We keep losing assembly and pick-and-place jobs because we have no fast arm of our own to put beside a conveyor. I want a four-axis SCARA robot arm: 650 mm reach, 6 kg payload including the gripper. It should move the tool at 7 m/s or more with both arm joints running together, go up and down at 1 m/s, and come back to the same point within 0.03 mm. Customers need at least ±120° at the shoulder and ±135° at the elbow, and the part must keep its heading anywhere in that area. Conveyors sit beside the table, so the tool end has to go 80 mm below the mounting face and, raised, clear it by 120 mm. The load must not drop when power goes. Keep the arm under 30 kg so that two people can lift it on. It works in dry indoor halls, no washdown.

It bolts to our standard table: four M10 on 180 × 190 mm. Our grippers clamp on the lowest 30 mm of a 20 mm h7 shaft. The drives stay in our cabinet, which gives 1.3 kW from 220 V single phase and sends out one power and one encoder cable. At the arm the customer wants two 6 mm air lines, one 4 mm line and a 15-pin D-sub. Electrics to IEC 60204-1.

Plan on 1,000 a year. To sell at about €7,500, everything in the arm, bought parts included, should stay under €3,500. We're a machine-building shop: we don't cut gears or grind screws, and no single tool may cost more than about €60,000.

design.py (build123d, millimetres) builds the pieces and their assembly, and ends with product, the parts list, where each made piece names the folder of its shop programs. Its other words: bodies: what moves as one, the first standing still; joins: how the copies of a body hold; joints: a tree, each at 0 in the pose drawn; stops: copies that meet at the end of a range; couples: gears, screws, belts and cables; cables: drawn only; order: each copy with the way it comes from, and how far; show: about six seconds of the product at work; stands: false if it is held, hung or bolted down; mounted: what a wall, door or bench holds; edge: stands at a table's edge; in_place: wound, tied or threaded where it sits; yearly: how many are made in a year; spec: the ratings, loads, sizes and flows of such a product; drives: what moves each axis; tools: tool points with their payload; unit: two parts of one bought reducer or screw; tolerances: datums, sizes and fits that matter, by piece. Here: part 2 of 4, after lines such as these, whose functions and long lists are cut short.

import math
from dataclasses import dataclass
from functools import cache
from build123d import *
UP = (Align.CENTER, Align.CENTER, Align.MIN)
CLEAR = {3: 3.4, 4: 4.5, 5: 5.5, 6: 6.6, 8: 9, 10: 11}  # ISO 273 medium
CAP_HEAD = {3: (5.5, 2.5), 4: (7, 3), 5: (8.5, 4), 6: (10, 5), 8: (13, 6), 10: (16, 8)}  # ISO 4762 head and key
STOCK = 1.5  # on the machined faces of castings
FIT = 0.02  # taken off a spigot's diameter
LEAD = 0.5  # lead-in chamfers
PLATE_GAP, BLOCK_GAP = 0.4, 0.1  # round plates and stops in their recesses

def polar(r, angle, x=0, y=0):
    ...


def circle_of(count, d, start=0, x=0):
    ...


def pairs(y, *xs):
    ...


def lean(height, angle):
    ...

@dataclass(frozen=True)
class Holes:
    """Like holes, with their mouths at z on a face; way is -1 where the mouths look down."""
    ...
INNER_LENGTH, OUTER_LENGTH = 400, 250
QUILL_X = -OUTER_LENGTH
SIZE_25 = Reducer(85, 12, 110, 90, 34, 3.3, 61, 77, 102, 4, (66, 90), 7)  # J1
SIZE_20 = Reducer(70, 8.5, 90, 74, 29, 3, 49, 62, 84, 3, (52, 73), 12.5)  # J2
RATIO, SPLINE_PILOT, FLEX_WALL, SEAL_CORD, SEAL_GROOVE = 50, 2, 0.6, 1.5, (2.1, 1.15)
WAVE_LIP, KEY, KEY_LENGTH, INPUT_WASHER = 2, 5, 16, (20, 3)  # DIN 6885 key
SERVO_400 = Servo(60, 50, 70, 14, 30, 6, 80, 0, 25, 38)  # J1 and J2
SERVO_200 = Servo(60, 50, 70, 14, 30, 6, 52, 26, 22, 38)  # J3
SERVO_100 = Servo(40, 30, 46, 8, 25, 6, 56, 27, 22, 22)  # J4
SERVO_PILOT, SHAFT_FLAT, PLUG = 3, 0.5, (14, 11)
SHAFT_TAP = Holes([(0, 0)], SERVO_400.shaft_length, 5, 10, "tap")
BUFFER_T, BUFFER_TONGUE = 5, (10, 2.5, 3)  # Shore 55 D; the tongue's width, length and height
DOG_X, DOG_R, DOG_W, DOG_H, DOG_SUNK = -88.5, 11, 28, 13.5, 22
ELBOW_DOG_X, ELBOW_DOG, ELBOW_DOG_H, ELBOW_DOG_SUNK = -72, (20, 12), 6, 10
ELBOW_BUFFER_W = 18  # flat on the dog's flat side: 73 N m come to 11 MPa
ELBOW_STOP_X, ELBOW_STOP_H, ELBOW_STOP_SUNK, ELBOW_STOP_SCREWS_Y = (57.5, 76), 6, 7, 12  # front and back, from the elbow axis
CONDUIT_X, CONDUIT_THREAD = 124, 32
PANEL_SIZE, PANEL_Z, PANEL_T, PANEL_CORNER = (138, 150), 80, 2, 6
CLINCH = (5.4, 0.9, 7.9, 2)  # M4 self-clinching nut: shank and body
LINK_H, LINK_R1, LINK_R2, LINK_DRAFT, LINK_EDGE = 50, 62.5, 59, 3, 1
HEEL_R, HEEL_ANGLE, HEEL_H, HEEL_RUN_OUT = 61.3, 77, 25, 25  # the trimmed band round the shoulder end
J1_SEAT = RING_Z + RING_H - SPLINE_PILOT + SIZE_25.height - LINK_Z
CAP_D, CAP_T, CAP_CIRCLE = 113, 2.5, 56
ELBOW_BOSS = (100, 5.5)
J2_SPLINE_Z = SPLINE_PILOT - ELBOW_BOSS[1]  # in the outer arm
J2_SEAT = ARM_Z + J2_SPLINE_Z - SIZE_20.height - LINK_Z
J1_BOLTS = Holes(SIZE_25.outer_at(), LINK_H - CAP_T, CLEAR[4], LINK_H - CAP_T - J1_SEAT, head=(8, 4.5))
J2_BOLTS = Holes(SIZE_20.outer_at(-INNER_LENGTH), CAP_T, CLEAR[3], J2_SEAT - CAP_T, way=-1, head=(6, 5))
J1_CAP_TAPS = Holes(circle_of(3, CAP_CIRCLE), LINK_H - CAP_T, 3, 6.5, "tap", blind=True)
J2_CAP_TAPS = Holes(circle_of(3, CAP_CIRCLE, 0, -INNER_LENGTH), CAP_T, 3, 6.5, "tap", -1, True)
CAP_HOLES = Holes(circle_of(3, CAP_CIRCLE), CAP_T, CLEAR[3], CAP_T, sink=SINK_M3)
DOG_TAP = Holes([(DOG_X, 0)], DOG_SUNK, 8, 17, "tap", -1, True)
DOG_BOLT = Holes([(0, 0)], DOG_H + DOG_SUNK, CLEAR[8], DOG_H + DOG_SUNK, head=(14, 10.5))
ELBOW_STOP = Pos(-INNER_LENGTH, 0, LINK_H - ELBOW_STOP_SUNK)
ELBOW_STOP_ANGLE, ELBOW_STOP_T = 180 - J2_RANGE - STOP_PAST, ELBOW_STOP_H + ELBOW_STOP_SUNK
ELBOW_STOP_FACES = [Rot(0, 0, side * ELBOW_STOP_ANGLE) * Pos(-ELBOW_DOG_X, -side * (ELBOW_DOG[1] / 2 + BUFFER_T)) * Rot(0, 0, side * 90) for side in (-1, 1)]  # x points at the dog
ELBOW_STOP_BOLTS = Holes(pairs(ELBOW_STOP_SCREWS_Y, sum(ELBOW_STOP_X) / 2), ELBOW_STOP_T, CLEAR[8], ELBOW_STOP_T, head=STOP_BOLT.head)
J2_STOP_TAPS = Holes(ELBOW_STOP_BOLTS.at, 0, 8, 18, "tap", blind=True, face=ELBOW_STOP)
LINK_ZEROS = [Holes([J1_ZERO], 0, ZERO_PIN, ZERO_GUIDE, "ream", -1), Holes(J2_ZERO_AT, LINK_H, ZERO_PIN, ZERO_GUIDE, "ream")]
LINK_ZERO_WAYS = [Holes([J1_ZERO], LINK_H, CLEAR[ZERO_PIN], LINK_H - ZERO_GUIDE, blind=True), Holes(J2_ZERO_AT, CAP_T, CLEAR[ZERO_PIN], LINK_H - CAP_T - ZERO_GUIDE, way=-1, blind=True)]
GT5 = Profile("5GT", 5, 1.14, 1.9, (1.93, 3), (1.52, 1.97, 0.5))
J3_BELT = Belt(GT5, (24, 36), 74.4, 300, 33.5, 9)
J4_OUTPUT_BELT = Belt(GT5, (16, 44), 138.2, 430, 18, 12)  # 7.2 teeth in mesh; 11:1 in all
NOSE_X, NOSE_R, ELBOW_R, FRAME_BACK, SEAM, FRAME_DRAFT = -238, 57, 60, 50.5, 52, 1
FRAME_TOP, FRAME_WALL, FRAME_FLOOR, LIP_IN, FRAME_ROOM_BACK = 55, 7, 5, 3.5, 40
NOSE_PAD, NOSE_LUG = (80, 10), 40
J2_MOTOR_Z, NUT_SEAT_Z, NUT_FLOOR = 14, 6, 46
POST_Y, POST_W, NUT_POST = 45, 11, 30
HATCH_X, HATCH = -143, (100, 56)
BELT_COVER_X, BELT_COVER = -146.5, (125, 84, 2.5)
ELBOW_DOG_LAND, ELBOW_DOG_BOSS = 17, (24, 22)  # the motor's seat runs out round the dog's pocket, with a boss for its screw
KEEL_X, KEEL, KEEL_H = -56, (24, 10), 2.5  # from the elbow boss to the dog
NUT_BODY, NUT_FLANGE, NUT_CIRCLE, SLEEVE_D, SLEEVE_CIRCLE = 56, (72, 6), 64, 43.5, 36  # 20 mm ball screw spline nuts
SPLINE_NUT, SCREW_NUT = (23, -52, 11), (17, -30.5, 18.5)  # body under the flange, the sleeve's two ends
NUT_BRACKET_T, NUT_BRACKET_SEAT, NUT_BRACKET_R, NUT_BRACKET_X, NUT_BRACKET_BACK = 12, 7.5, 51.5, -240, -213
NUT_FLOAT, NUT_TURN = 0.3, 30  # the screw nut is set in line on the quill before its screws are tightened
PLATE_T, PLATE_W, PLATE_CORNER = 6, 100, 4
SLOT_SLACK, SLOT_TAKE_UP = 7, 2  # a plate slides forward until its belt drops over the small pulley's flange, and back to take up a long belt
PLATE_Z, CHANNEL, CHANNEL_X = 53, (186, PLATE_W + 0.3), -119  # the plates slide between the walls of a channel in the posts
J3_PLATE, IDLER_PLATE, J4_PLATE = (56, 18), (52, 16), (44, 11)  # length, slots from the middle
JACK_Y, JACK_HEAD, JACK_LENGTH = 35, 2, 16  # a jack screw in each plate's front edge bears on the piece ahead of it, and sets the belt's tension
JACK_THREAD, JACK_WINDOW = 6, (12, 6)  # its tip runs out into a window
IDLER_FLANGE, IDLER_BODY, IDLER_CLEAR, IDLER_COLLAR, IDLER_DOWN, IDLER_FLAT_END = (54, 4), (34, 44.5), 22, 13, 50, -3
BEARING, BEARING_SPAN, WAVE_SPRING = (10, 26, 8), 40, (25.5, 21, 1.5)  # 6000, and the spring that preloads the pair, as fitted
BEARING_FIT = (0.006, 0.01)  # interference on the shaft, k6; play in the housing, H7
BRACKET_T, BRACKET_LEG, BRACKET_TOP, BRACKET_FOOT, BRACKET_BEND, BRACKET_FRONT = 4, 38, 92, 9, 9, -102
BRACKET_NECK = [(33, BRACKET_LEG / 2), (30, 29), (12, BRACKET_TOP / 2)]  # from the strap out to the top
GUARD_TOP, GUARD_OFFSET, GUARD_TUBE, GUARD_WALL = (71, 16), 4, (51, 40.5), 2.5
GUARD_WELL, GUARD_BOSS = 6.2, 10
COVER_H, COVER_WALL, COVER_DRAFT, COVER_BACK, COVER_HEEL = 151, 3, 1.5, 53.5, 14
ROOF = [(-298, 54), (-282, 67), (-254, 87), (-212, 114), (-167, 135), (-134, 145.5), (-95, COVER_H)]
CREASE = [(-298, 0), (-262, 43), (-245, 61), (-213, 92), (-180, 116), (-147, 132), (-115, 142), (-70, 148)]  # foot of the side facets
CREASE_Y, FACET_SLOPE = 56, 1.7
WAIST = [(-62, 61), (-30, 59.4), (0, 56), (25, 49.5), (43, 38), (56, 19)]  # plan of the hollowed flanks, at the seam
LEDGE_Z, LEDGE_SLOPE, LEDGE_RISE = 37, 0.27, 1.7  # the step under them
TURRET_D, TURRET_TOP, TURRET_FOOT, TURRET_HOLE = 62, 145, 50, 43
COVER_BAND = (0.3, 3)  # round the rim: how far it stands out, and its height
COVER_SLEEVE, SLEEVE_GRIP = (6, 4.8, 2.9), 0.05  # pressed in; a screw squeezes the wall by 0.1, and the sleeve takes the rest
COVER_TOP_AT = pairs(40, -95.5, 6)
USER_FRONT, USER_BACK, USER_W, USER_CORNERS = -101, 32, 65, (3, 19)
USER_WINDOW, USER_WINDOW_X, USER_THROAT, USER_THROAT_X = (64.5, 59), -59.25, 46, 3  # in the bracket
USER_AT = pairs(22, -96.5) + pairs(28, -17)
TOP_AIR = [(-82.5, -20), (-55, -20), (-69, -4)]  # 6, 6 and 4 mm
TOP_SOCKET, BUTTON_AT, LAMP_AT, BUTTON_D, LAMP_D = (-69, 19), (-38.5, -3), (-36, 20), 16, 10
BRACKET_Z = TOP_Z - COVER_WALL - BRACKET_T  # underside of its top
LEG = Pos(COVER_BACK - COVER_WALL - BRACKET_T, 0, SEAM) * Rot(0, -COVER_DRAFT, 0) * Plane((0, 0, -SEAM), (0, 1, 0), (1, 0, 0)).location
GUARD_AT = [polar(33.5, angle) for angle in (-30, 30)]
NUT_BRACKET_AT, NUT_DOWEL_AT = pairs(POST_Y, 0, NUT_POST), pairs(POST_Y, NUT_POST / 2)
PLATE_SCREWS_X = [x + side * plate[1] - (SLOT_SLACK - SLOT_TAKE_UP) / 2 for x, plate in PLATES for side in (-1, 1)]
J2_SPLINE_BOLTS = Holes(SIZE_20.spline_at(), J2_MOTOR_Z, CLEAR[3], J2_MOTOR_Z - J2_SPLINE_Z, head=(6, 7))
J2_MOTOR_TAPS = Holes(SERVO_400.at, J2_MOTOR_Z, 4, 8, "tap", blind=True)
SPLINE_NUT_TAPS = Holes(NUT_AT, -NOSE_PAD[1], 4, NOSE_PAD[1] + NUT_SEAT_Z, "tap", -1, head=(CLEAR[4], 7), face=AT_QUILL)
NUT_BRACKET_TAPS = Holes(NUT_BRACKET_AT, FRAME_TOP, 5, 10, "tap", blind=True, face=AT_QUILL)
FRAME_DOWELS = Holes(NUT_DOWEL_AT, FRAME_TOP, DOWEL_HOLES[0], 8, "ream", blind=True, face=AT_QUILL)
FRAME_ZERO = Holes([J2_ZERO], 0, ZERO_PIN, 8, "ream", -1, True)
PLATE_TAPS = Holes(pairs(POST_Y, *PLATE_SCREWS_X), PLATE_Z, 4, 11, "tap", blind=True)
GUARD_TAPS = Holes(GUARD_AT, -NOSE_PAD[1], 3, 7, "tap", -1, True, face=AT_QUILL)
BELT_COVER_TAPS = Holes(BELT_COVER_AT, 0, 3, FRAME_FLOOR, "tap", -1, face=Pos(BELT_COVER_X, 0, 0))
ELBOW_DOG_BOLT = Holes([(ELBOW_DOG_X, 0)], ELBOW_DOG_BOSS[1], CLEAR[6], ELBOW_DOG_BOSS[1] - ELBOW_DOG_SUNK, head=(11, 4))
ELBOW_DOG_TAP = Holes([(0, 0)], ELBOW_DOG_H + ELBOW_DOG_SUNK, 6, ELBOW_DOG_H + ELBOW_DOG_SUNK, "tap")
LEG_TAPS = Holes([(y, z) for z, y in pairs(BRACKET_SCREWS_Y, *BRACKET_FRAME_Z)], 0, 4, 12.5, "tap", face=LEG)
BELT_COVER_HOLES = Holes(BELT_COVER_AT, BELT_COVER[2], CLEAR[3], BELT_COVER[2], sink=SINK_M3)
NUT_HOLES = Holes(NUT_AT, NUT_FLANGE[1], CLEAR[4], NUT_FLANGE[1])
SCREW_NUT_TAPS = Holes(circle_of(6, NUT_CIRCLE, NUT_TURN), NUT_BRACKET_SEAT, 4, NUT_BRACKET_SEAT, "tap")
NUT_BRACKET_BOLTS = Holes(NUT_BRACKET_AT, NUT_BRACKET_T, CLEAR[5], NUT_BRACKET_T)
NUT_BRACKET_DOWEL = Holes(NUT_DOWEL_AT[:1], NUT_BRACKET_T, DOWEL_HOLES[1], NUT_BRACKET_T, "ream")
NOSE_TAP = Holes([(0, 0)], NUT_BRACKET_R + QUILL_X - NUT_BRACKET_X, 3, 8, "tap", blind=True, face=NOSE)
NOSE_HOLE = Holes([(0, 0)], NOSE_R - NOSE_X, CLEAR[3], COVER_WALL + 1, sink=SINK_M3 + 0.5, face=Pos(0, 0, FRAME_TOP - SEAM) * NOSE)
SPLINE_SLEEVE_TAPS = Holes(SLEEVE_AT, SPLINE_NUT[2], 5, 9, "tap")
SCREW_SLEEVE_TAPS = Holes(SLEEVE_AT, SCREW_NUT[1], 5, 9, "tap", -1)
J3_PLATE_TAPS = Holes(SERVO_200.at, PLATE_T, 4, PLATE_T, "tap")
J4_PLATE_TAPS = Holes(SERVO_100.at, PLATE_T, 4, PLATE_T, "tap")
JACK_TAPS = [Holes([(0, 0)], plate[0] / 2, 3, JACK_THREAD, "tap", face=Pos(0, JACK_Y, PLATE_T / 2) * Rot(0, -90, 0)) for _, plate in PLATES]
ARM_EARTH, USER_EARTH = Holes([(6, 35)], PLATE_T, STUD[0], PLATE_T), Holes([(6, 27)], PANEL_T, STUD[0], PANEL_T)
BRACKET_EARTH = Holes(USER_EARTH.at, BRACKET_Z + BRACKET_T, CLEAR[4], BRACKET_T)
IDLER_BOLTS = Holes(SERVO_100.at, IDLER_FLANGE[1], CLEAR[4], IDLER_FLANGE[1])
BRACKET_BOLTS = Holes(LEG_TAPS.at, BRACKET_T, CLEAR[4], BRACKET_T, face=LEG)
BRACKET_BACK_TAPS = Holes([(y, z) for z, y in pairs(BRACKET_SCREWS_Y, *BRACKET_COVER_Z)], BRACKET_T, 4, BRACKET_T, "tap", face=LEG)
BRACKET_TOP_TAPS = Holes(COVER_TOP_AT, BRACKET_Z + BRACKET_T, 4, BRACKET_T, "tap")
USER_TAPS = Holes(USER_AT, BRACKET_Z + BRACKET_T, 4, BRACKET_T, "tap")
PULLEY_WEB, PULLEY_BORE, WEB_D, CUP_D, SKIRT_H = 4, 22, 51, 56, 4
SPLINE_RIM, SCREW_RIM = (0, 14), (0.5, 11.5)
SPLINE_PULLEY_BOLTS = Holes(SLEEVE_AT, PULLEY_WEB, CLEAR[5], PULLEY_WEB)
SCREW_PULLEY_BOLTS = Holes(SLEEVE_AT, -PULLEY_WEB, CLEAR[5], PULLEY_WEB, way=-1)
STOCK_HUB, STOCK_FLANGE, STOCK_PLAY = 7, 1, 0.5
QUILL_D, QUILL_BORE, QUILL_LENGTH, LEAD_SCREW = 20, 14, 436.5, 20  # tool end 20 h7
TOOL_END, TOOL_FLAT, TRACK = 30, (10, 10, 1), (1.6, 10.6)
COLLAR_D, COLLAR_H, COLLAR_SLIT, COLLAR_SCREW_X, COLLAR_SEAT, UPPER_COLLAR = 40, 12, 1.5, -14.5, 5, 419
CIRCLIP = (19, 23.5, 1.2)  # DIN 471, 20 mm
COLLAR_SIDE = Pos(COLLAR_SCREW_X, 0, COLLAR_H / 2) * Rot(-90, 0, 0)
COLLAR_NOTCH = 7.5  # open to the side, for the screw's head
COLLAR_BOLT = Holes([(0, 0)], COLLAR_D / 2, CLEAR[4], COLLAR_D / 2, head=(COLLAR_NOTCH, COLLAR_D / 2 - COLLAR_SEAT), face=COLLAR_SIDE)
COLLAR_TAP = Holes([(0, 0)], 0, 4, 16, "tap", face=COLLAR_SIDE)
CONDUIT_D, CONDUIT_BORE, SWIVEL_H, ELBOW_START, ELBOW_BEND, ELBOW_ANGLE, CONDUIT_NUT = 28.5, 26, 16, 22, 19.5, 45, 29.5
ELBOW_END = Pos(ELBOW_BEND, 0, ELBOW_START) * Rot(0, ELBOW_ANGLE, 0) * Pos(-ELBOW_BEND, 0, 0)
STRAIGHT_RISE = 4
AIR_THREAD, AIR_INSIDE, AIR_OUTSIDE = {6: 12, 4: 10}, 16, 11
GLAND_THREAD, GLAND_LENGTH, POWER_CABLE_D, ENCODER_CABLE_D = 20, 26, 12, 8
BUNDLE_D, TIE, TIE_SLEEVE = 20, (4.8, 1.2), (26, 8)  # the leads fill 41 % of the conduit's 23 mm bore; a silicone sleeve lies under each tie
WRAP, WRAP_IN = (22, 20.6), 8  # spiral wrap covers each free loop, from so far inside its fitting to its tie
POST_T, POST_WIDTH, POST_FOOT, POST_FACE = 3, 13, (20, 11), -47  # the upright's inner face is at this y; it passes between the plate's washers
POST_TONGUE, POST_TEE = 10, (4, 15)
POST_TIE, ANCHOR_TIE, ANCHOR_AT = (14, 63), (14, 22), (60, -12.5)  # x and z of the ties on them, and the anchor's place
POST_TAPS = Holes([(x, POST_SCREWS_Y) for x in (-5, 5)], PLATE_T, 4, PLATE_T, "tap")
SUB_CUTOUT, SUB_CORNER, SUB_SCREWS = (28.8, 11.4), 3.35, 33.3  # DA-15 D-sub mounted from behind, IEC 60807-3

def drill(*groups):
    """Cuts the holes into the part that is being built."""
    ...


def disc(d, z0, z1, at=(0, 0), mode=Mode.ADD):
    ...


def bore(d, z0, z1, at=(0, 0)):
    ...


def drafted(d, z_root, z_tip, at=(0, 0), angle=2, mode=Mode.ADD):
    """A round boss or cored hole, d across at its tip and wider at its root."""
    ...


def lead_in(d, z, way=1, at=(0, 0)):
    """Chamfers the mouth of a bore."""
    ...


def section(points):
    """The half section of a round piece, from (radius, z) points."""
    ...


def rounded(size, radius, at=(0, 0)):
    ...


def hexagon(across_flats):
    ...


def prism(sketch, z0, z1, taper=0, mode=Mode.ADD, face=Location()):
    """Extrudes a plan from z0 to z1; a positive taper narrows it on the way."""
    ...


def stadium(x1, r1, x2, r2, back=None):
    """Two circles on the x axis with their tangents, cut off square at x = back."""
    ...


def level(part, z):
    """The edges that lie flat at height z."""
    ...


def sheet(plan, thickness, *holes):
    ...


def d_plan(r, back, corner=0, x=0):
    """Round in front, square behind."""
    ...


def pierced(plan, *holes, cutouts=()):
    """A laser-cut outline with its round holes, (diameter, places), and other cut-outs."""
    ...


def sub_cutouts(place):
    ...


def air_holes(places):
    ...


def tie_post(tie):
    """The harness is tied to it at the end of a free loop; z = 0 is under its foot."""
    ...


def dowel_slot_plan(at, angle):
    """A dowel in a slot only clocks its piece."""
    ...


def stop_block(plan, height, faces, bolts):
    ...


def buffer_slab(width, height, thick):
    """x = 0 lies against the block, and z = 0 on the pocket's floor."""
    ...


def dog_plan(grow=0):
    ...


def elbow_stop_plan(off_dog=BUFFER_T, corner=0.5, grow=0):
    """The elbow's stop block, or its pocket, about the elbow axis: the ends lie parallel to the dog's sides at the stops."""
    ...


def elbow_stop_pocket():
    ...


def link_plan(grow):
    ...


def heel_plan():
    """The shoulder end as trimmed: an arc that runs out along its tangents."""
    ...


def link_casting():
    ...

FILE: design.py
def make_inner_link():
    elbow, heel = (-INNER_LENGTH, 0), heel_plan()
    with BuildPart() as part:
        add(link_casting())
        prism(link_plan(-LINK_EDGE), 0, LINK_H + 1, -45, Mode.INTERSECT)
        with BuildSketch():
            with BuildLine():
                ThreePointArc(*heel[1:4])
                Polyline(heel[3], heel[4], (2 * HEEL_R, heel[4][1]), (2 * HEEL_R, heel[0][1]), heel[0], heel[1])
            make_face()
        extrude(amount=HEEL_H, mode=Mode.SUBTRACT)
        bore(SIZE_25.outer_d, 0, J1_SEAT)
        lead_in(SIZE_25.outer_d, 0, -1)
        bore(SIZE_20.outer_d, J2_SEAT, LINK_H, elbow)
        lead_in(SIZE_20.outer_d, LINK_H, 1, elbow)
        bore(CAP_D + 2 * PLATE_GAP, LINK_H - CAP_T, LINK_H)
        bore(CAP_D + 2 * PLATE_GAP, 0, CAP_T, elbow)
        prism(dog_plan(BLOCK_GAP), 0, DOG_SUNK, mode=Mode.SUBTRACT, face=Pos(DOG_X, 0, 0))
        prism(elbow_stop_pocket(), 0, ELBOW_STOP_SUNK, mode=Mode.SUBTRACT, face=ELBOW_STOP)
        drill(J1_BOLTS, J2_BOLTS, J1_CAP_TAPS, J2_CAP_TAPS, DOG_TAP, J2_STOP_TAPS, *LINK_ZEROS, *LINK_ZERO_WAYS)
    return part.part


def joint_cap_blank():
    with BuildSketch() as sketch:
        Circle(CAP_D / 2)
    return sketch.sketch


def make_joint_cap():
    return sheet(joint_cap_blank(), CAP_T, CAP_HOLES)


def make_stop_dog():
    with BuildPart() as part:
        extrude(dog_plan(), DOG_H + DOG_SUNK)
        drill(DOG_BOLT)
    return part.part


def make_elbow_stop_block():
    return stop_block(elbow_stop_plan(), ELBOW_STOP_T, ELBOW_STOP_FACES, ELBOW_STOP_BOLTS)


def make_elbow_buffer():
    return buffer_slab(ELBOW_BUFFER_W, ELBOW_STOP_T, BUFFER_T)


# ======== Outer arm

def arm_plan(inset, back):
    return stadium(NOSE_X, NOSE_R - inset, 0, ELBOW_R - inset, back)


def frame_room():
    """The inside of the frame, less its posts and the seats on its floor."""
    posts = [(x, POST_W) for x in PLATE_SCREWS_X] + [(QUILL_X + NUT_POST / 2, NUT_POST + POST_W)]
    with BuildSketch() as plan:
        add(arm_plan(FRAME_WALL, FRAME_ROOM_BACK))
        for x, width in posts:
            with Locations(*pairs(POST_Y + 10, x)):
                Rectangle(width, 20 + POST_W, mode=Mode.SUBTRACT)
        fillet([v for v in plan.vertices() if v.X > 30 or (v.X < -20 and abs(v.Y) > 30)], 2.5)
    with BuildPart() as part:
        prism(plan.sketch, FRAME_TOP + STOCK, FRAME_FLOOR, FRAME_DRAFT)
        fillet(level(part, FRAME_FLOOR), 1.5)
        prism(stadium(ELBOW_DOG_X, ELBOW_DOG_LAND, 0, ELBOW_R + 8), FRAME_FLOOR, J2_MOTOR_Z + STOCK, 5, Mode.SUBTRACT)
        drafted(ELBOW_DOG_BOSS[0], J2_MOTOR_Z + STOCK, ELBOW_DOG_BOSS[1], (ELBOW_DOG_X, 0), 5, Mode.SUBTRACT)
        prism(rounded((2 * NUT_FLOOR, 3 * NOSE_R), 5, (QUILL_X, 0)), FRAME_FLOOR, NUT_SEAT_Z + STOCK, 30, Mode.SUBTRACT)
    return part.part


@cache
def frame_casting():
    pad = -NOSE_PAD[1] - STOCK
    with BuildPart() as part:
        prism(arm_plan(0, FRAME_BACK), SEAM, pad, FRAME_DRAFT)
        with BuildSketch():  # all under the floor but a lug at the nose
            with Locations((QUILL_X, 0)):
                Rectangle(3 * OUTER_LENGTH, 3 * ELBOW_R)
                Rectangle(ELBOW_R, NOSE_LUG, align=(Align.MAX, Align.CENTER), mode=Mode.SUBTRACT)
        extrude(amount=pad, taper=-2, mode=Mode.SUBTRACT)
        drafted(NOSE_PAD[0], 0, pad, (QUILL_X, 0))
        drafted(ELBOW_BOSS[0] - 1.5, 0, -ELBOW_BOSS[1] - STOCK)
        prism(rounded(KEEL, 2, (KEEL_X, 0)), 0, -KEEL_H, 5)
        prism(arm_plan(LIP_IN, FRAME_BACK - 2.5), SEAM, FRAME_TOP + STOCK, 3)
        add(frame_room(), mode=Mode.SUBTRACT)
        drafted(SERVO_400.pilot - 2 * STOCK - 2, -ELBOW_BOSS[1] - STOCK, J2_MOTOR_Z + STOCK, mode=Mode.SUBTRACT)
        drafted(NUT_BODY - 2 * STOCK - 2, pad, NUT_SEAT_Z + STOCK, (QUILL_X, 0), mode=Mode.SUBTRACT)
        prism(rounded(HATCH, 12, (HATCH_X, 0)), 0, FRAME_FLOOR, 3, Mode.SUBTRACT)
    return part.part


def leg_seat_plan():
    return rounded((BRACKET_LEG + 1, 80), 5.5, (0, BRACKET_FOOT + 39.5))


def channel_plan():
    return rounded(CHANNEL, 5.5, (CHANNEL_X, 0))


def elbow_dog_pocket():
    """Its sides hold the dog; it runs 1.5 past both ends to make room for the cutter's radius."""
    return rounded((ELBOW_DOG[0] + 3, ELBOW_DOG[1] + 2 * BLOCK_GAP), 2.1, (ELBOW_DOG_X, 0))


def make_outer_frame():
    quill = (QUILL_X, 0)
    with BuildPart() as part:
        add(frame_casting())
        split(bisect_by=Plane.XY.offset(FRAME_TOP), keep=Keep.BOTTOM)
        split(bisect_by=Plane.XY.offset(-NOSE_PAD[1]))
        bore(ELBOW_BOSS[0] + 2, -NOSE_PAD[1], -ELBOW_BOSS[1])
        bore(SIZE_20.spline_d, -ELBOW_BOSS[1], J2_SPLINE_Z)
        lead_in(SIZE_20.spline_d, -ELBOW_BOSS[1], -1)
        prism(motor_seat_plan(), J2_MOTOR_Z, J2_MOTOR_Z + STOCK, mode=Mode.SUBTRACT)
        bore(SERVO_400.pilot, J2_SPLINE_Z, J2_MOTOR_Z)
        bore(SERVO_400.pilot + 2 * SEAL_GROOVE[0], J2_MOTOR_Z - SEAL_GROOVE[1], J2_MOTOR_Z)
        bore(NUT_FLANGE[0] + 2 * PLATE_GAP, NUT_SEAT_Z, NUT_SEAT_Z + STOCK, quill)
        bore(NUT_BODY, -NOSE_PAD[1], NUT_SEAT_Z, quill)
        lead_in(NUT_BODY, NUT_SEAT_Z, 1, quill)
        prism(elbow_dog_pocket(), -KEEL_H, ELBOW_DOG_SUNK, mode=Mode.SUBTRACT)
        prism(leg_seat_plan(), 0, 6, mode=Mode.SUBTRACT, face=LEG)
        prism(channel_plan(), PLATE_Z, FRAME_TOP, mode=Mode.SUBTRACT)
        drill(J2_SPLINE_BOLTS, J2_MOTOR_TAPS, SPLINE_NUT_TAPS, NUT_BRACKET_TAPS, FRAME_DOWELS, FRAME_ZERO, PLATE_TAPS, GUARD_TAPS, BELT_COVER_TAPS, ELBOW_DOG_BOLT, LEG_TAPS)
    return part.part


def motor_seat_plan():
    return rounded((SERVO_400.side + 10,) * 2, 9)


def elbow_dog_plan():
    return rounded(ELBOW_DOG, 1)


def make_elbow_dog():
    with BuildPart() as part:
        extrude(elbow_dog_plan(), ELBOW_DOG_H + ELBOW_DOG_SUNK)
        drill(ELBOW_DOG_TAP)
    return part.part


def belt_cover_blank():
    return rounded(BELT_COVER[:2], 14)


def make_belt_cover():
    return sheet(belt_cover_blank(), BELT_COVER[2], BELT_COVER_HOLES)


def guard_body():
    """The guard's outside, with two screw wells; z = 0 is its rim."""
    with BuildPart() as part:
        drafted(GUARD_TOP[0] - 0.5, 0, -GUARD_TOP[1], (GUARD_OFFSET, 0), 1)
        drafted(GUARD_TUBE[0] - 1, 0, -GUARD_TUBE[1], angle=1)
        for at in GUARD_AT:
            drafted(GUARD_WELL, -GUARD_TOP[1], -GUARD_WALL, at, 1, Mode.SUBTRACT)
            bore(CLEAR[3], -GUARD_WALL, 0, at)
    return part.part


def guard_room():
    with BuildSketch() as plan:
        with Locations((GUARD_OFFSET, 0)):
            Circle(GUARD_TOP[0] / 2 - GUARD_WALL)
        with Locations(*GUARD_AT):
            Circle(GUARD_BOSS / 2, mode=Mode.SUBTRACT)
        fillet([v for v in plan.vertices() if v.X > 0 and abs(v.Y) > 1], 1.5)
    with BuildPart() as part:
        prism(plan.sketch, 0, GUARD_WALL - GUARD_TOP[1], 1)
        drafted(GUARD_TUBE[0] - 1 - 2 * GUARD_WALL, 0, -GUARD_TUBE[1], angle=1)
    return part.part


def make_guard():
    with BuildPart() as part:
        add(guard_body())
        add(guard_room(), mode=Mode.SUBTRACT)
    return part.part


def nut_bracket_plan():
    return d_plan(NUT_BRACKET_R, NUT_BRACKET_BACK - NUT_BRACKET_X, 5, NUT_BRACKET_X - QUILL_X)


def make_nut_bracket():
    with BuildPart() as part:
        extrude(nut_bracket_plan(), NUT_BRACKET_T)
        bore(NUT_FLANGE[0] + PLATE_GAP, NUT_BRACKET_SEAT, NUT_BRACKET_T)
        bore(NUT_BODY + NUT_FLOAT, 0, NUT_BRACKET_SEAT)
        lead_in(NUT_BODY + NUT_FLOAT, NUT_BRACKET_SEAT)
        prism(dowel_slot_plan(NUT_DOWEL_AT[1], 90), 0, NUT_BRACKET_T, mode=Mode.SUBTRACT)
        drill(SCREW_NUT_TAPS, NUT_BRACKET_BOLTS, NUT_BRACKET_DOWEL, NOSE_TAP)
    return part.part


def plate_blank(plate, hole, seat=0):
    """A plate that slides in its slots to tension a belt; a square seat carries a motor that is longer than the plate."""
    with BuildSketch() as sketch:
        RectangleRounded(plate[0], PLATE_W, PLATE_CORNER)
        if seat:
            RectangleRounded(seat, seat, 1)
        Circle(hole / 2, mode=Mode.SUBTRACT)
        with Locations(*pairs(POST_Y, -plate[1], plate[1])):
            SlotCenterToCenter(SLOT_SLACK + SLOT_TAKE_UP, CLEAR[4], mode=Mode.SUBTRACT)
        with Locations((JACK_THREAD - plate[0] / 2, JACK_Y)):
            RectangleRounded(*JACK_WINDOW, 1, align=(Align.MIN, Align.CENTER), mode=Mode.SUBTRACT)
    return sketch.sketch


def lift_motor_plate_blank():
    return plate_blank(J3_PLATE, SERVO_200.pilot + 0.3, SERVO_200.side)


def make_lift_motor_plate():
    return sheet(lift_motor_plate_blank(), PLATE_T, J3_PLATE_TAPS, JACK_TAPS[0])


def roll_motor_plate_blank():
    return plate_blank(J4_PLATE, SERVO_100.pilot + 0.3)


def make_roll_motor_plate():
    return sheet(roll_motor_plate_blank(), PLATE_T, J4_PLATE_TAPS, JACK_TAPS[2])


def idler_plate_blank():
    return plate_blank(IDLER_PLATE, IDLER_CLEAR)


def make_idler_plate():
    return sheet(idler_plate_blank(), PLATE_T, J4_PLATE_TAPS, JACK_TAPS[1], POST_TAPS, ARM_EARTH)


def make_harness_post():
    return tie_post(POST_TIE)


def idler_housing_section():
    flange, body, seat, deep = IDLER_FLANGE[0] / 2, IDLER_BODY[0] / 2, (BEARING[1] + BEARING_FIT[1]) / 2, BEARING_SPAN + WAVE_SPRING[2]
    return [(seat + LEAD, 0), (flange, 0), (flange, IDLER_FLANGE[1]), (body, IDLER_FLANGE[1]), (body, IDLER_BODY[1] - LEAD), (body - LEAD, IDLER_BODY[1]),
            (IDLER_CLEAR / 2, IDLER_BODY[1]), (IDLER_CLEAR / 2, deep), (seat, deep), (seat, LEAD)]


def make_idler_housing():
    with BuildPart() as part:
        revolve(section(idler_housing_section()), Axis.Z)
        drill(IDLER_BOLTS)
    return part.part


def idler_shaft_section():
    r, collar, low, high = (BEARING[0] + BEARING_FIT[0]) / 2, IDLER_COLLAR / 2, BEARING[2], BEARING_SPAN - BEARING[2]
    end = (BEARING[0] - FIT) / 2
    return [(0, -IDLER_DOWN), (end - LEAD, -IDLER_DOWN), (end, LEAD - IDLER_DOWN), (end, -1), (r, 0), (r, low), (collar, low), (collar, high), (r, high),
            (r, BEARING_SPAN - LEAD), (r - LEAD, BEARING_SPAN), (0, BEARING_SPAN)]


def shaft_flat(d, z0, z1):
    with Locations((d / 2 - SHAFT_FLAT, 0, z0)):
        Box(d, d, z1 - z0, align=(Align.MIN, Align.CENTER, Align.MIN), mode=Mode.SUBTRACT)


def make_idler_shaft():
    with BuildPart() as part:
        revolve(section(idler_shaft_section()), Axis.Z)
        shaft_flat(BEARING[0], -IDLER_DOWN, IDLER_FLAT_END)
    return part.part

def groove_edge(profile, teeth, inset=0, run_out=0.5):
    """A groove on +x, or a path that keeps so far from it: a round bottom, two round tips, and a way out past the rim."""
    (bottom, depth, tip), r = profile.groove, profile.radius(teeth)
    x = r - depth + bottom
    half = math.degrees(math.acos(((r - tip) ** 2 + x ** 2 - (bottom + tip) ** 2) / (2 * x * (r - tip))))
    centre = polar(r - tip, half)
    flank = math.degrees(math.atan2(centre[1], centre[0] - x))
    ends = [polar(bottom - inset, side * flank, x) for side in (-1, 1)]
    with BuildLine(mode=Mode.PRIVATE) as edge:
        Line(polar(r + inset + run_out, -half), polar(r + inset, -half))
        RadiusArc(polar(r + inset, -half), ends[0], -tip - inset)
        ThreePointArc(ends[0], (x - bottom + inset, 0), ends[1])
        RadiusArc(ends[1], polar(r + inset, half), -tip - inset)
        Line(polar(r + inset, half), polar(r + inset + run_out, half))
    return Wire(edge.edges())


def grooves(profile, teeth):
    edge = groove_edge(profile, teeth)
    with BuildSketch() as groove:
        with BuildLine():
            add(edge)
            Line(edge @ 1, edge @ 0)
        make_face()
    with BuildSketch() as sketch:
        with PolarLocations(0, teeth):
            add(groove.sketch)
    return sketch.sketch


def spline_pulley_section():
    """Its skirt is the pilot on the nut's sleeve; the web runs out to the rim at full thickness."""
    r, web, cup, inner, pilot = GT5.radius(J4_OUTPUT_BELT.teeth[1]), WEB_D / 2, CUP_D / 2, PULLEY_BORE / 2, SLEEVE_D / 2
    return [(pilot + LEAD, -SKIRT_H), (pilot, LEAD - SKIRT_H), (pilot, 0), (inner, 0), (inner, PULLEY_WEB), (cup, PULLEY_WEB), (cup, SPLINE_RIM[1]),
            (r, SPLINE_RIM[1]), (r, SPLINE_RIM[0]), (web, SPLINE_RIM[0]), (web, -SKIRT_H)]


def make_spline_nut_pulley():
    with BuildPart() as part:
        revolve(section(spline_pulley_section()), Axis.Z)
        prism(grooves(GT5, J4_OUTPUT_BELT.teeth[1]), *SPLINE_RIM, mode=Mode.SUBTRACT)
        drill(SPLINE_PULLEY_BOLTS)
    return part.part


def screw_pulley_section():
    r, web, cup, inner = GT5.radius(J3_BELT.teeth[1]), WEB_D / 2, SLEEVE_D / 2, PULLEY_BORE / 2
    return [(inner, -PULLEY_WEB), (web, -PULLEY_WEB), (web, SCREW_RIM[0]), (r, SCREW_RIM[0]), (r, SCREW_RIM[1]), (cup + LEAD, SCREW_RIM[1]),
            (cup, SCREW_RIM[1] - LEAD), (cup, 0), (inner, 0)]


def make_screw_nut_pulley():
    with BuildPart() as part:
        revolve(section(screw_pulley_section()), Axis.Z)
        prism(grooves(GT5, J3_BELT.teeth[1]), *SCREW_RIM, mode=Mode.SUBTRACT)
        drill(SCREW_PULLEY_BOLTS)
    return part.part


def collar_section():
    r, inner = COLLAR_D / 2, QUILL_D / 2
    return [(inner + LEAD, 0), (r - LEAD, 0), (r, LEAD), (r, COLLAR_H - LEAD), (r - LEAD, COLLAR_H), (inner + LEAD, COLLAR_H), (inner, COLLAR_H - LEAD), (inner, LEAD)]


def make_stop_collar():
    with BuildPart() as part:
        revolve(section(collar_section()), Axis.Z)
        Box(COLLAR_D, COLLAR_SLIT, COLLAR_H, align=(Align.MAX, Align.CENTER, Align.MIN), mode=Mode.SUBTRACT)
        with Locations(COLLAR_SIDE * Pos(0, 0, COLLAR_SEAT)):
            Box(COLLAR_D / 2, COLLAR_NOTCH, COLLAR_D / 2, align=(Align.MAX, Align.CENTER, Align.MIN), mode=Mode.SUBTRACT)
        drill(COLLAR_BOLT, COLLAR_TAP)
    return part.part


def user_window():
    with BuildSketch() as sketch:
        add(rounded(USER_WINDOW, 6, (USER_WINDOW_X, 0)))
        with Locations((USER_THROAT_X - USER_THROAT / 2, 0)):
            SlotCenterToCenter(USER_THROAT, USER_THROAT)
    return sketch.sketch


def bracket_corner():
    """Where the undersides of the bracket's leg and top would meet: x, and the length of the leg up to there."""
    rise = BRACKET_Z - SEAM
    return COVER_BACK - COVER_WALL - BRACKET_T - lean(rise, COVER_DRAFT), SEAM + rise / math.cos(math.radians(COVER_DRAFT))


def bracket_top_plan(back):
    """The top of the bracket, narrowing into a strap that ends at x = back."""
    side = [(back, BRACKET_LEG / 2), *BRACKET_NECK, (BRACKET_FRONT, BRACKET_TOP / 2)]
    with BuildSketch() as sketch:
        with BuildLine():
            Polyline(*side, *[(x, -y) for x, y in side[::-1]], close=True)
        make_face()
        fillet(sketch.vertices().group_by(Axis.X)[0], 5)
        add(user_window(), mode=Mode.SUBTRACT)
    return sketch.sketch


def make_conduit_bracket():
    corner, leg = bracket_corner()
    setback = lean(BRACKET_BEND, (90 - COVER_DRAFT) / 2)
    with BuildPart() as part:
        prism(bracket_top_plan(corner - setback), BRACKET_Z, BRACKET_Z + BRACKET_T)
        revolve(part.faces().sort_by(Axis.X)[-1], Axis((corner - setback, 0, BRACKET_Z - BRACKET_BEND), (0, 1, 0)), 90 - COVER_DRAFT)
        with BuildSketch(mode=Mode.PRIVATE) as strap:
            with Locations((0, BRACKET_FOOT)):
                Rectangle(BRACKET_LEG, leg - setback - BRACKET_FOOT, align=(Align.CENTER, Align.MIN))
            fillet(strap.vertices().group_by(Axis.Y)[0], 5)
        prism(strap.sketch, 0, BRACKET_T, face=LEG)
        drill(BRACKET_BOLTS, BRACKET_BACK_TAPS, BRACKET_TOP_TAPS, USER_TAPS, BRACKET_EARTH)
    return part.part


def user_plan(grow=0):
    with BuildSketch() as sketch:
        with Locations(((USER_FRONT + USER_BACK) / 2, 0)):
            Rectangle(USER_BACK - USER_FRONT + 2 * grow, USER_W + 2 * grow)
        fillet(sketch.vertices().group_by(Axis.X)[0], USER_CORNERS[0] + grow)
        fillet(sketch.vertices().group_by(Axis.X)[-1], USER_CORNERS[1] + grow)
    return sketch.sketch


def user_panel_blank():
    return pierced(user_plan(), (CLEAR[4], USER_AT), (CONDUIT_THREAD + 0.4, [(0, 0)]), (BUTTON_D + 0.2, [BUTTON_AT]), (LAMP_D + 0.2, [LAMP_AT]),
                   *air_holes(TOP_AIR), cutouts=sub_cutouts(Pos(*TOP_SOCKET)))


def make_user_panel():
    return sheet(user_panel_blank(), PANEL_T, USER_EARTH)


def flank_hollow(wall):
    """What is scooped from the +y flank at the rear, above a ledge that climbs toward the back."""
    waist = Spline(*WAIST, mode=Mode.PRIVATE)
    frames = [(waist.position_at(k / 8), waist.tangent_at(k / 8)) for k in range(9)]
    wires = []
    for stage in ("foot", "step", "top"):
        points = []
        for at, along in frames:
            ledge = LEDGE_Z + LEDGE_SLOPE * at.X + 5 - wall / 2
            z = {"foot": ledge - 6 * LEDGE_RISE, "step": ledge, "top": COVER_H + 10}[stage]
            inward = wall + lean(max(z, LEDGE_Z), COVER_DRAFT) * (stage == "top") + (lean(LEDGE_Z, COVER_DRAFT) if stage != "top" else 0) - 6 * (stage == "foot")
            x, y = at.X + along.Y * inward, at.Y - along.X * inward
            points.append(Vector(x, y, z + LEDGE_SLOPE * (x - at.X) * (stage != "top")))
        rise = Vector(20, 0, 20 * LEDGE_SLOPE * (stage != "top"))
        corners = [points[-1], points[-1] + rise, points[-1] + rise + Vector(0, 70), points[0] + Vector(0, 20), points[0]]
        wires.append(Wire([Edge.make_spline(points), *(Edge.make_line(a, b) for a, b in zip(corners, corners[1:]))]))
    return Solid.make_loft(wires, ruled=True)


@cache
def cover_body(wall=0):
    """The cover's outside or, with a wall, the room inside it."""
    def sunk(points):
        curve = Edge.make_spline([Vector(*p) for p in points])
        ways = [curve.tangent_at(Vector(*p)) for p in points[:-1]] + [Vector(1, 0)]
        return [(x + wall * way.Y, z - wall * way.X) for (x, z), way in zip(points, ways)]

    roof, crease, far = sunk(ROOF), sunk(CREASE), 2 * COVER_BACK
    heel = COVER_BACK - lean(COVER_H, COVER_DRAFT) - COVER_HEEL + 0.5
    facet = Vector(0, 1, -FACET_SLOPE)
    with BuildPart() as part:
        prism(arm_plan(wall, COVER_BACK - wall), 0, COVER_H + 5, COVER_DRAFT)
        with BuildSketch(Plane.XZ):
            with BuildLine():
                Spline(*roof, tangents=[(1, 0.85), (1, 0)])
                Line(roof[-1], (heel, roof[-1][1]))
                arc = JernArc((heel, roof[-1][1]), (1, 0), COVER_HEEL - wall, -80)
                Polyline(arc @ 1, (far, -5), (ROOF[0][0] - 5, -5), roof[0])
            make_face()
        extrude(amount=far, both=True, mode=Mode.INTERSECT)
        with BuildSketch(Plane.XZ.offset(wall / 2 - CREASE_Y), mode=Mode.PRIVATE) as cut:
            with BuildLine():
                Spline(*crease, tangents=[(1, 1.3), (1, 0)])
                Polyline(crease[-1], (far, crease[-1][1]), (far, 2 * COVER_H), (CREASE[0][0] - 5, 2 * COVER_H), crease[0])
            make_face()
        bevel = extrude(Pos(facet * -45) * cut.sketch, 55 * facet.length, dir=facet.normalized(), mode=Mode.PRIVATE)
        for tool in (bevel, flank_hollow(wall)):
            add([tool, tool.mirror(Plane.XZ)], mode=Mode.SUBTRACT)
        drafted(TURRET_D - 2 * wall, TURRET_FOOT, TURRET_TOP - wall, (QUILL_X, 0), COVER_DRAFT)
        fillet([e for e in part.edges().filter_by(GeomType.BSPLINE) if all(abs(math.hypot((e @ t).X - QUILL_X, (e @ t).Y) - TURRET_D / 2 + wall - 1.5) < 1.2 for t in (0, 0.5, 1))], 4 + wall)
        if not wall:
            prism(arm_plan(-COVER_BAND[0], COVER_BACK + COVER_BAND[0]), 0, COVER_BAND[1], COVER_DRAFT)
    return part.part


def cover_openings():
    """The panel's window and the holes that the cavity forms from above."""
    with BuildPart() as part:
        prism(user_plan(2 * PLATE_GAP), COVER_H - COVER_WALL - 1, COVER_H + 1)
        for at in COVER_TOP_AT:
            disc(COVER_SLEEVE[0] - SLEEVE_GRIP, COVER_H - COVER_WALL - 1, COVER_H + 1, at)
        disc(TURRET_HOLE, TURRET_TOP - COVER_WALL, TURRET_TOP, (QUILL_X, 0))
    return part.part


def cover_back_holes():
    """The four screw holes, which pins on a slide form."""
    with BuildPart() as part:
        for at in BRACKET_BACK_TAPS.mouths(COVER_WALL / 2):
            with Locations(at.position - Vector(COVER_WALL, 0, SEAM)):
                Cylinder((COVER_SLEEVE[0] - SLEEVE_GRIP) / 2, 60, rotation=(0, 90, 0), align=UP)
    return part.part


def make_cover():
    with BuildPart() as part:
        add(cover_body())
        add([cover_body(COVER_WALL), cover_openings(), cover_back_holes()], mode=Mode.SUBTRACT)
        drill(NOSE_HOLE)
    return part.part


# ======== Bought parts

@cache
def make_screw(name):
    """An ISO screw; its origin is the middle of the face that bears on the work, or of the top of a countersunk or set screw."""
    standard, size = name.split()
    d, length = map(int, size[1:].split("x"))
    r, tip = d / 2, min(0.12 * d, 0.6)
    shank = [(0, -length), (r - tip, -length), (r, tip - length)]
    if standard == "ISO4762":
        (head, key), top = CAP_HEAD[d], d
        outline = [(r, 0), (head / 2, 0), (head / 2, 0.9 * d), (0.45 * head, d)]
    elif standard == "ISO7380":
        key, top = 0.5 * d + 0.5, 0.55 * d
        outline = [(r, 0), (0.95 * d, 0), (0.95 * d, 0.08 * d), (0.86 * d, 0.22 * d), (0.66 * d, 0.41 * d), (0.39 * d, top)]
    elif standard == "ISO10642":
        key, top = 0.5 * d + 0.5, 0
        outline = [(r, -0.62 * d), (1.12 * d, 0)]
    else:
        key, top, outline = 0.5 * d, 0, [(r, 0)]
    with BuildPart() as part:
        revolve(section([*shank, *outline, (0, top)]), Axis.Z)
        prism(hexagon(key), top, top - 0.42 * d, mode=Mode.SUBTRACT)
    return part.part


@cache
def make_jack_bolt():
    """ISO 4017 M3; its origin is under its head."""
    with BuildPart() as part:
        prism(hexagon(5.5), 0, JACK_HEAD)
        disc(3, -JACK_LENGTH, 0)
    return part.part


def make_tube(outside, inside, z0, z1):
    with BuildPart() as part:
        disc(outside, z0, z1)
        if inside:
            bore(inside, z0, z1)
    return part.part


def make_bearing_ring(seat, gap):
    r, race, edge, width = seat / 2, 7.6 + gap, math.copysign(0.3, gap), BEARING[2]
    with BuildPart() as part:
        revolve(section([(r - edge, 0), (r, 0.3), (r, width - 0.3), (r - edge, width), (race, width), (race, width / 2 + 2), (race - 1, width / 2), (race, width / 2 - 2), (race, 0)]), Axis.Z)
    return part.part


@cache
def make_lock_nut(thread, across_flats, height):
    with BuildPart() as part:
        prism(hexagon(across_flats), 0, height)
        bore(thread, 0, height)
    return part.part


def make_o_ring(inside):
    """At its free size; its groove squeezes it by 23 %."""
    with BuildPart() as part:
        Torus((inside + SEAL_CORD) / 2, SEAL_CORD / 2)
    return part.part


def seal_groove(inside, z0):
    with BuildPart() as part:
        add(make_tube(inside + SEAL_CORD + SEAL_GROOVE[0], inside + SEAL_CORD - SEAL_GROOVE[0], z0, z0 + SEAL_GROOVE[1]))
    return part.part


def raceway(size, gap):
    """The vee of the cross-roller bearing, as (radius, z) points from below."""
    r, middle = size.race_d / 2 + gap, (size.spline_h + size.height - size.flange) / 2
    return [(r, middle - 3.5), (r - 3.5, middle), (r, middle + 3.5)]


def make_circular_spline(size):
    with BuildPart() as part:
        add(make_tube(size.spline_d - FIT, size.wave_d + 2 * FLEX_WALL + 0.2, 0, size.spline_h))
        chamfer(level(part, 0), LEAD)
        add(seal_groove(size.seals[0], 0), mode=Mode.SUBTRACT)
        drill(size.spline_taps)
    return part.part


def make_roller_inner_ring(size):
    inner, r, top = size.wave_d / 2 + 2.5, size.race_d / 2, size.height - size.flange - 1
    with BuildPart() as part:
        revolve(section([(inner, size.spline_h), (r, size.spline_h), *raceway(size, 0), (r, top), (inner, top)]), Axis.Z)
    return part.part


def make_roller_outer_ring(size):
    inner, r, low, top = size.race_d / 2 + 0.04, (size.outer_d - FIT) / 2, size.spline_h + 0.5, size.height - size.flange
    with BuildPart() as part:
        revolve(section([(r, top), (r, low), (inner, low), *raceway(size, 0.04), (inner, top)]), Axis.Z)
        drill(size.outer_taps)
    return part.part


def make_flexspline(size):
    inner, r, rim, low = size.wave_d / 2 + 0.05, (size.outer_d - FIT) / 2, size.seals[1] / 2 - 2, size.height - size.flange
    with BuildPart() as part:
        revolve(section([(inner, 1), (inner + FLEX_WALL, 1), (inner + FLEX_WALL, low), (r, low), (r, size.height), (rim, size.height),
                         (rim, low + FLEX_WALL), (inner, low + FLEX_WALL)]), Axis.Z)
        add(seal_groove(size.seals[1], size.height - SEAL_GROOVE[1]), mode=Mode.SUBTRACT)
        drill(Holes(size.outer_at(), size.height, CLEAR[size.screw], size.flange))
    return part.part


def keyway(z0, z1, mode):
    with Locations((SERVO_400.shaft / 2 - 0.5, 0, z0)):
        Box(KEY, KEY, z1 - z0, align=UP, mode=mode)


def make_wave_generator(size):
    """A lip in the hub bears on the end of the motor shaft."""
    r, shaft, end, top = size.wave_d / 2, SERVO_400.shaft / 2 + 0.01, size.shaft_end, size.spline_h - 0.5
    with BuildPart() as part:
        revolve(section([(shaft + LEAD, end - 20), (13, end - 20), (13, 3), (r - 8, 3), (r - 8, 1.5), (r, 1.5), (r, top), (r - 8, top), (r - 8, 6.5), (13, 6.5),
                         (13, end + WAVE_LIP), (4, end + WAVE_LIP), (4, end), (shaft, end), (shaft, end - 20 + LEAD)]), Axis.Z)
        keyway(end - 20, end, Mode.SUBTRACT)
    return part.part


def make_key():
    with BuildPart() as part:
        keyway(0, KEY_LENGTH, Mode.ADD)
    return part.part


def servo_plan(servo):
    """The section of the case, with its corners relieved for the flange screws."""
    with BuildSketch() as sketch:
        RectangleRounded(servo.side, servo.side, 4)
        for x, y in servo.at:
            add(rounded((20, 20), 4, (x + math.copysign(6, x), y + math.copysign(6, y))), mode=Mode.SUBTRACT)
    return sketch.sketch


def servo_socket(place):
    with Locations(place):
        Box(PLUG[0] - 2, PLUG[0] - 2, 4, align=UP)


@cache
def make_servo_stator(servo):
    with BuildPart() as part:
        prism(rounded((servo.side,) * 2, 3), -servo.ear, 0)
        prism(servo_plan(servo), -servo.body, -servo.ear)
        disc(servo.pilot - FIT, 0, SERVO_PILOT)
        servo_socket(servo.sockets[0])
        bore(servo.shaft + 0.04, -servo.body, SERVO_PILOT)
        bore(servo.rotor_d + 1, 9 - servo.body, -13)
        drill(servo.ears)
    return part.part


@cache
def make_servo_rotor(servo, keyed):
    end = servo.shaft_length
    with BuildPart() as part:
        disc(servo.shaft, -servo.body - servo.brake - 10, end)
        disc(servo.rotor_d, 9.1 - servo.body, -13.1)
        if keyed:
            keyway(end - 2 - KEY_LENGTH, end - 2, Mode.SUBTRACT)
            drill(SHAFT_TAP)
        else:
            shaft_flat(servo.shaft, SERVO_PILOT + 1, end)
    return part.part


def make_servo_brake(servo):
    with BuildPart() as part:
        prism(servo_plan(servo), -servo.body - servo.brake, -servo.body)
        bore(servo.shaft + 0.4, -servo.body - servo.brake, -servo.body)
    return part.part


@cache
def make_servo_encoder(servo):
    top = -servo.body - servo.brake
    with BuildPart() as part:
        prism(servo_plan(servo), top - servo.cap, top)
        chamfer(level(part, top - servo.cap), 1.5)
        servo_socket(servo.sockets[1])
        bore(servo.shaft + 1, top - 11, top)
    return part.part


@cache
def make_motor_plug():
    """A keyed angle plug; its lead leaves along +x."""
    with BuildPart() as part:
        prism(rounded((PLUG[0],) * 2, 2), 0, PLUG[1])
        Box(PLUG[0] - 2, PLUG[0] - 2, 4, align=UP, mode=Mode.SUBTRACT)
        with Locations((PLUG[0] / 2, 0, PLUG[1] - 4)):
            Cylinder(3.5, 4, rotation=(0, 90, 0), align=UP)
    return part.part


def pulley_set(pulley):
    """Two tapped holes in the hub: along x, toward the flat of the shaft, and along y."""
    belt, _, inside, hub = pulley
    middle = Pos(0, 0, belt.width + STOCK_PLAY + STOCK_FLANGE + STOCK_HUB / 2)
    return [Holes([(0, 0)], hub / 2, 4, (hub - inside) / 2 + 1, "tap", face=middle * Rot(0, 0, turn) * Rot(0, 90, 0)) for turn in (0, 90)]


def make_stock_pulley(pulley):
    """A driving pulley has two flanges; z = 0 is the belt's edge."""
    belt, driven, inside, hub = pulley
    teeth, low, high = belt.teeth[driven], -STOCK_PLAY - STOCK_FLANGE, belt.width + STOCK_PLAY + STOCK_FLANGE
    d = 2 * belt.profile.radius(teeth)
    with BuildPart() as part:
        disc(d, low, high)
        prism(grooves(belt.profile, teeth), low, high, mode=Mode.SUBTRACT)
        if not driven:
            disc(d + 4.5, low, low + STOCK_FLANGE)
            disc(d + 4.5, high - STOCK_FLANGE, high)
        disc(hub, high, high + STOCK_HUB)
        bore(inside + FIT, low, high + STOCK_HUB)
        drill(*pulley_set(pulley))
    return part.part


def make_belt(belt):
    profile, (height, thick) = belt.profile, belt.profile.tooth
    small, large = map(profile.radius, belt.teeth)
    slant = math.degrees(math.asin((large - small) / belt.span))
    run = belt.span * math.cos(math.radians(slant))
    with BuildSketch() as sketch:
        add(stadium(0, large + profile.back, belt.span, small + profile.back))
        add(stadium(0, large, belt.span, small), mode=Mode.SUBTRACT)
        for side in (-1, 1):
            with Locations(*[Rot(0, 0, -side * slant) * Pos(x, side * (large - height)) * Rot(0, 0, -90 * side) for x in range(15, int(run) - 10, profile.pitch)]):
                SlotOverall(height + thick / 2, thick, align=(Align.MAX, Align.CENTER))
    return sheet(sketch.sketch, belt.width)


def nut_race(gap):
    r = SLEEVE_D / 2 + gap
    return [(r, -15.5), (r - 2.5, -13), (r, -10.5), (r, -8.5), (r - 2.5, -6), (r, -3.5)]


def make_nut_housing(nut):
    """The flanged outer ring of a nut's angular contact bearing; z = 0 is under its flange."""
    inner, body, flange = SLEEVE_D / 2 + 0.04, (NUT_BODY - FIT) / 2, NUT_FLANGE[0] / 2
    with BuildPart() as part:
        revolve(section([(inner, NUT_FLANGE[1]), (flange, NUT_FLANGE[1]), (flange, 0), (body, 0), (body, LEAD - nut[0]), (body - LEAD, -nut[0]),
                         (inner, -nut[0]), *nut_race(0.04)]), Axis.Z)
        drill(NUT_HOLES)
    return part.part


def nut_sleeve(nut):
    r, inner = (SLEEVE_D - FIT) / 2, QUILL_D / 2 + 0.02
    return section([(inner, nut[2]), (inner, nut[1]), (r - LEAD, nut[1]), (r, nut[1] + LEAD), *nut_race(-FIT / 2), (r, nut[2] - LEAD), (r - LEAD, nut[2])])


def make_spline_nut():
    with BuildPart() as part:
        revolve(nut_sleeve(SPLINE_NUT), Axis.Z)
        for at in circle_of(4, 2 * TRACK[1], 45):  # the rows of balls
            disc(2 * TRACK[0] - 0.04, SPLINE_NUT[1] + 8, SPLINE_NUT[2] - 8, at)
        drill(SPLINE_SLEEVE_TAPS)
    return part.part


def make_screw_nut():
    with BuildPart() as part:
        revolve(nut_sleeve(SCREW_NUT), Axis.Z)
        drill(SCREW_SLEEVE_TAPS)
    return part.part


def make_quill():
    r, inner, groove = (QUILL_D - FIT) / 2, QUILL_BORE / 2, UPPER_COLLAR + COLLAR_H
    with BuildPart() as part:
        revolve(section([(inner, 0), (r - LEAD, 0), (r, LEAD), (r, groove), (CIRCLIP[0] / 2, groove), (CIRCLIP[0] / 2, groove + CIRCLIP[2] + 0.1),
                         (r, groove + CIRCLIP[2] + 0.1), (r, QUILL_LENGTH - LEAD), (r - LEAD, QUILL_LENGTH), (inner, QUILL_LENGTH)]), Axis.Z)
        for at in circle_of(4, 2 * TRACK[1], 45):
            bore(2 * TRACK[0], TOOL_END + COLLAR_H, QUILL_LENGTH, at)
        with Locations((TOOL_FLAT[2] - r, 0, TOOL_FLAT[0])):
            Box(r, QUILL_D, TOOL_FLAT[1], align=(Align.MAX, Align.CENTER, Align.MIN), mode=Mode.SUBTRACT)
        with Locations(Pos(r, 0, TOOL_FLAT[0] + TOOL_FLAT[1] / 2) * Rot(0, -90, 0)):  # conical seat for the tool's set screw
            Cone(1.5, 0, 1.5, align=UP, mode=Mode.SUBTRACT)
    return part.part


def make_circlip():
    with BuildPart() as part:
        add(make_tube(CIRCLIP[1], CIRCLIP[0], 0, CIRCLIP[2]))
        Box(3, CIRCLIP[1], CIRCLIP[2], align=(Align.CENTER, Align.MIN, Align.MIN), mode=Mode.SUBTRACT)
    return part.part


def nut_catches(z):
    """Two catches in a fitting's neck, which lock its nut."""
    with Locations(*[Rot(0, 0, angle) * Pos(21.5, 0, z) for angle in (-133, -118)]):
        Box(3, 2, 3, align=UP)


def conduit_nut():
    """The fluted nut that grips the conduit; z = 0 is its collar."""
    with BuildPart() as part:
        revolve(section([(CONDUIT_BORE / 2, 0), (24.5, 0), (24.5, 2.5), (21.5, 2.5), (21.5, 5.5), (24.5, 5.5), (24.5, 9), (23.3, 13.5), (23.3, 26.5), (20.5, CONDUIT_NUT),
                         (CONDUIT_D / 2 + 0.2, CONDUIT_NUT), (CONDUIT_D / 2 + 0.2, 12), (CONDUIT_BORE / 2, 12)]), Axis.Z)
        with Locations((0, 0, 14.5)), PolarLocations(23.3, 18):
            Box(3, 2.6, CONDUIT_NUT, align=UP, mode=Mode.SUBTRACT)
        with Locations((0, 0, 7)), PolarLocations(24.5, 4, 45):
            Box(4, 3, 3, align=UP, mode=Mode.SUBTRACT)
    return part.part


def foot_race(gap):
    """The bead on which the straight fitting's nut turns"""
    return [(CONDUIT_BORE / 2, 14.5 + gap), (19 + gap, 14.5 + gap), (19 + gap, 12 - gap), (17 + gap, 12 - gap), (17 + gap, 9.4 + gap)]


def make_straight_fitting():
    with BuildPart() as part:
        revolve(section([(CONDUIT_BORE / 2, -11), (CONDUIT_THREAD / 2, -11), (CONDUIT_THREAD / 2, 0), (25.5, 0), (25.5, 5), (21.5, 5), (21.5, 9.4), *foot_race(0)[::-1]]), Axis.Z)
        nut_catches(5)
    return part.part


def make_straight_fitting_nut():
    with BuildPart() as part:
        with Locations((0, 0, STRAIGHT_RISE)):
            add(conduit_nut())
        revolve(section([(CONDUIT_BORE / 2, 0), *foot_race(0.1), (25.5, 9.5), (25.5, 0)]), Axis.Z, mode=Mode.SUBTRACT)
    return part.part


def swivel_race(gap):
    return [(CONDUIT_BORE / 2, 3 - gap), (20.5 + gap, 3 - gap), (20.5 + gap, 9 + gap), (17 + gap, 9 + gap)]


def make_swivel_socket():
    with BuildPart() as part:
        revolve(section([(CONDUIT_BORE / 2, -11), (CONDUIT_THREAD / 2, -11), (CONDUIT_THREAD / 2, 0), (25.5, 0), (25.5, 3.5), (23.7, 3.5), (23.7, 12), (22.8, 12), (22.8, 13),
                         (23.7, 13), (23.7, SWIVEL_H), (17.1, SWIVEL_H), *swivel_race(0.1)[::-1]]), Axis.Z)
    return part.part


def make_swivel_elbow():
    with BuildPart() as part:
        revolve(section([*swivel_race(0), (17, ELBOW_START), (CONDUIT_BORE / 2, ELBOW_START)]), Axis.Z)
        revolve(part.faces().sort_by(Axis.Z)[-1], Axis((ELBOW_BEND, 0, ELBOW_START), (0, 1, 0)), ELBOW_ANGLE)
        with Locations(ELBOW_END):
            add(conduit_nut())
            nut_catches(2.5)
        with Locations(*[Rot(0, 0, 180 + side * 45) * Pos(15.5, 0, SWIVEL_H + 4) for side in (-1, 1)]):  # spanner flats
            Box(6, 20, 12, align=(Align.MIN, Align.CENTER, Align.MIN), mode=Mode.SUBTRACT)
    return part.part


@cache
def make_cable_tie():
    """Round the harness's sleeve, at the origin, and the tongue that lies against it on +x."""
    r, half = TIE_SLEEVE[0] / 2, POST_TONGUE / 2
    back = r + POST_T
    angle = math.degrees(math.atan2(half, back) + math.acos(r / math.hypot(half, back)))
    with BuildSketch() as inside:
        with BuildLine():
            arc = ThreePointArc(polar(r, angle), (-r, 0), polar(r, -angle))
            Polyline(arc @ 1, (back, -half), (back, half), arc @ 0)
        make_face()
    with BuildSketch() as plan:
        offset(inside.sketch, TIE[1])
        add(rounded((6, 5), 0.5, (0, r + 2.5)))
        add(inside.sketch, mode=Mode.SUBTRACT)
    with BuildPart() as part:
        prism(plan.sketch, -TIE[0] / 2, TIE[0] / 2)
    return part.part


def make_spiral_wrap(loop):
    with BuildPart() as part:
        with BuildSketch(Plane(loop @ 0, z_dir=loop % 0)):
            Circle(WRAP[0] / 2)
            Circle(WRAP[1] / 2, mode=Mode.SUBTRACT)
        sweep(path=loop)
    return part.part


def make_clinch_nut():
    with BuildPart() as part:
        disc(CLINCH[0], -CLINCH[1], 0)
        disc(CLINCH[2], 0, CLINCH[3])
        bore(4, -CLINCH[1], CLINCH[3])
    return part.part


def make_gland(cable_d):
    """Its seal is closed on the cable."""
    with BuildPart() as part:
        prism(hexagon(25), 0, 5.5)
        prism(hexagon(25), 8, GLAND_LENGTH)
        with BuildSketch(Plane.XZ):
            with BuildLine():
                Polyline((8, GLAND_LENGTH), (0, GLAND_LENGTH), (0, 0), (14.3, 0), (14.3, GLAND_LENGTH - 8))
                RadiusArc((14.3, GLAND_LENGTH - 8), (8, GLAND_LENGTH), -8.5)
            make_face()
        revolve(axis=Axis.Z, mode=Mode.INTERSECT)
        disc(GLAND_THREAD, -9, 9)
        bore(cable_d, -9, GLAND_LENGTH)
    return part.part


@cache
def make_air_bulkhead(tube):
    thread = AIR_THREAD[tube]
    with BuildPart() as part:
        prism(hexagon(thread + 1), 0, 5.5)
        disc(thread, -AIR_INSIDE, 7)
        drafted(thread - 2, 7, AIR_OUTSIDE - 1.5, angle=20)
        bore(tube, -AIR_INSIDE, -AIR_INSIDE + 6)
        bore(tube - 2, -AIR_INSIDE, 0)
        bore(tube, 0, AIR_OUTSIDE)
    return part.part


def make_release_ring(tube):
    return make_tube(AIR_THREAD[tube], tube, AIR_OUTSIDE - 1.5, AIR_OUTSIDE)


@cache
def make_air_plug(tube):
    with BuildPart() as part:
        disc(tube, 0, 18)
        disc(tube + 2, 18, 26.5)
    return part.part


SUB_TAPS = Holes([(side * SUB_SCREWS / 2, 0) for side in (-1, 1)], 0, 3, 4, "tap")
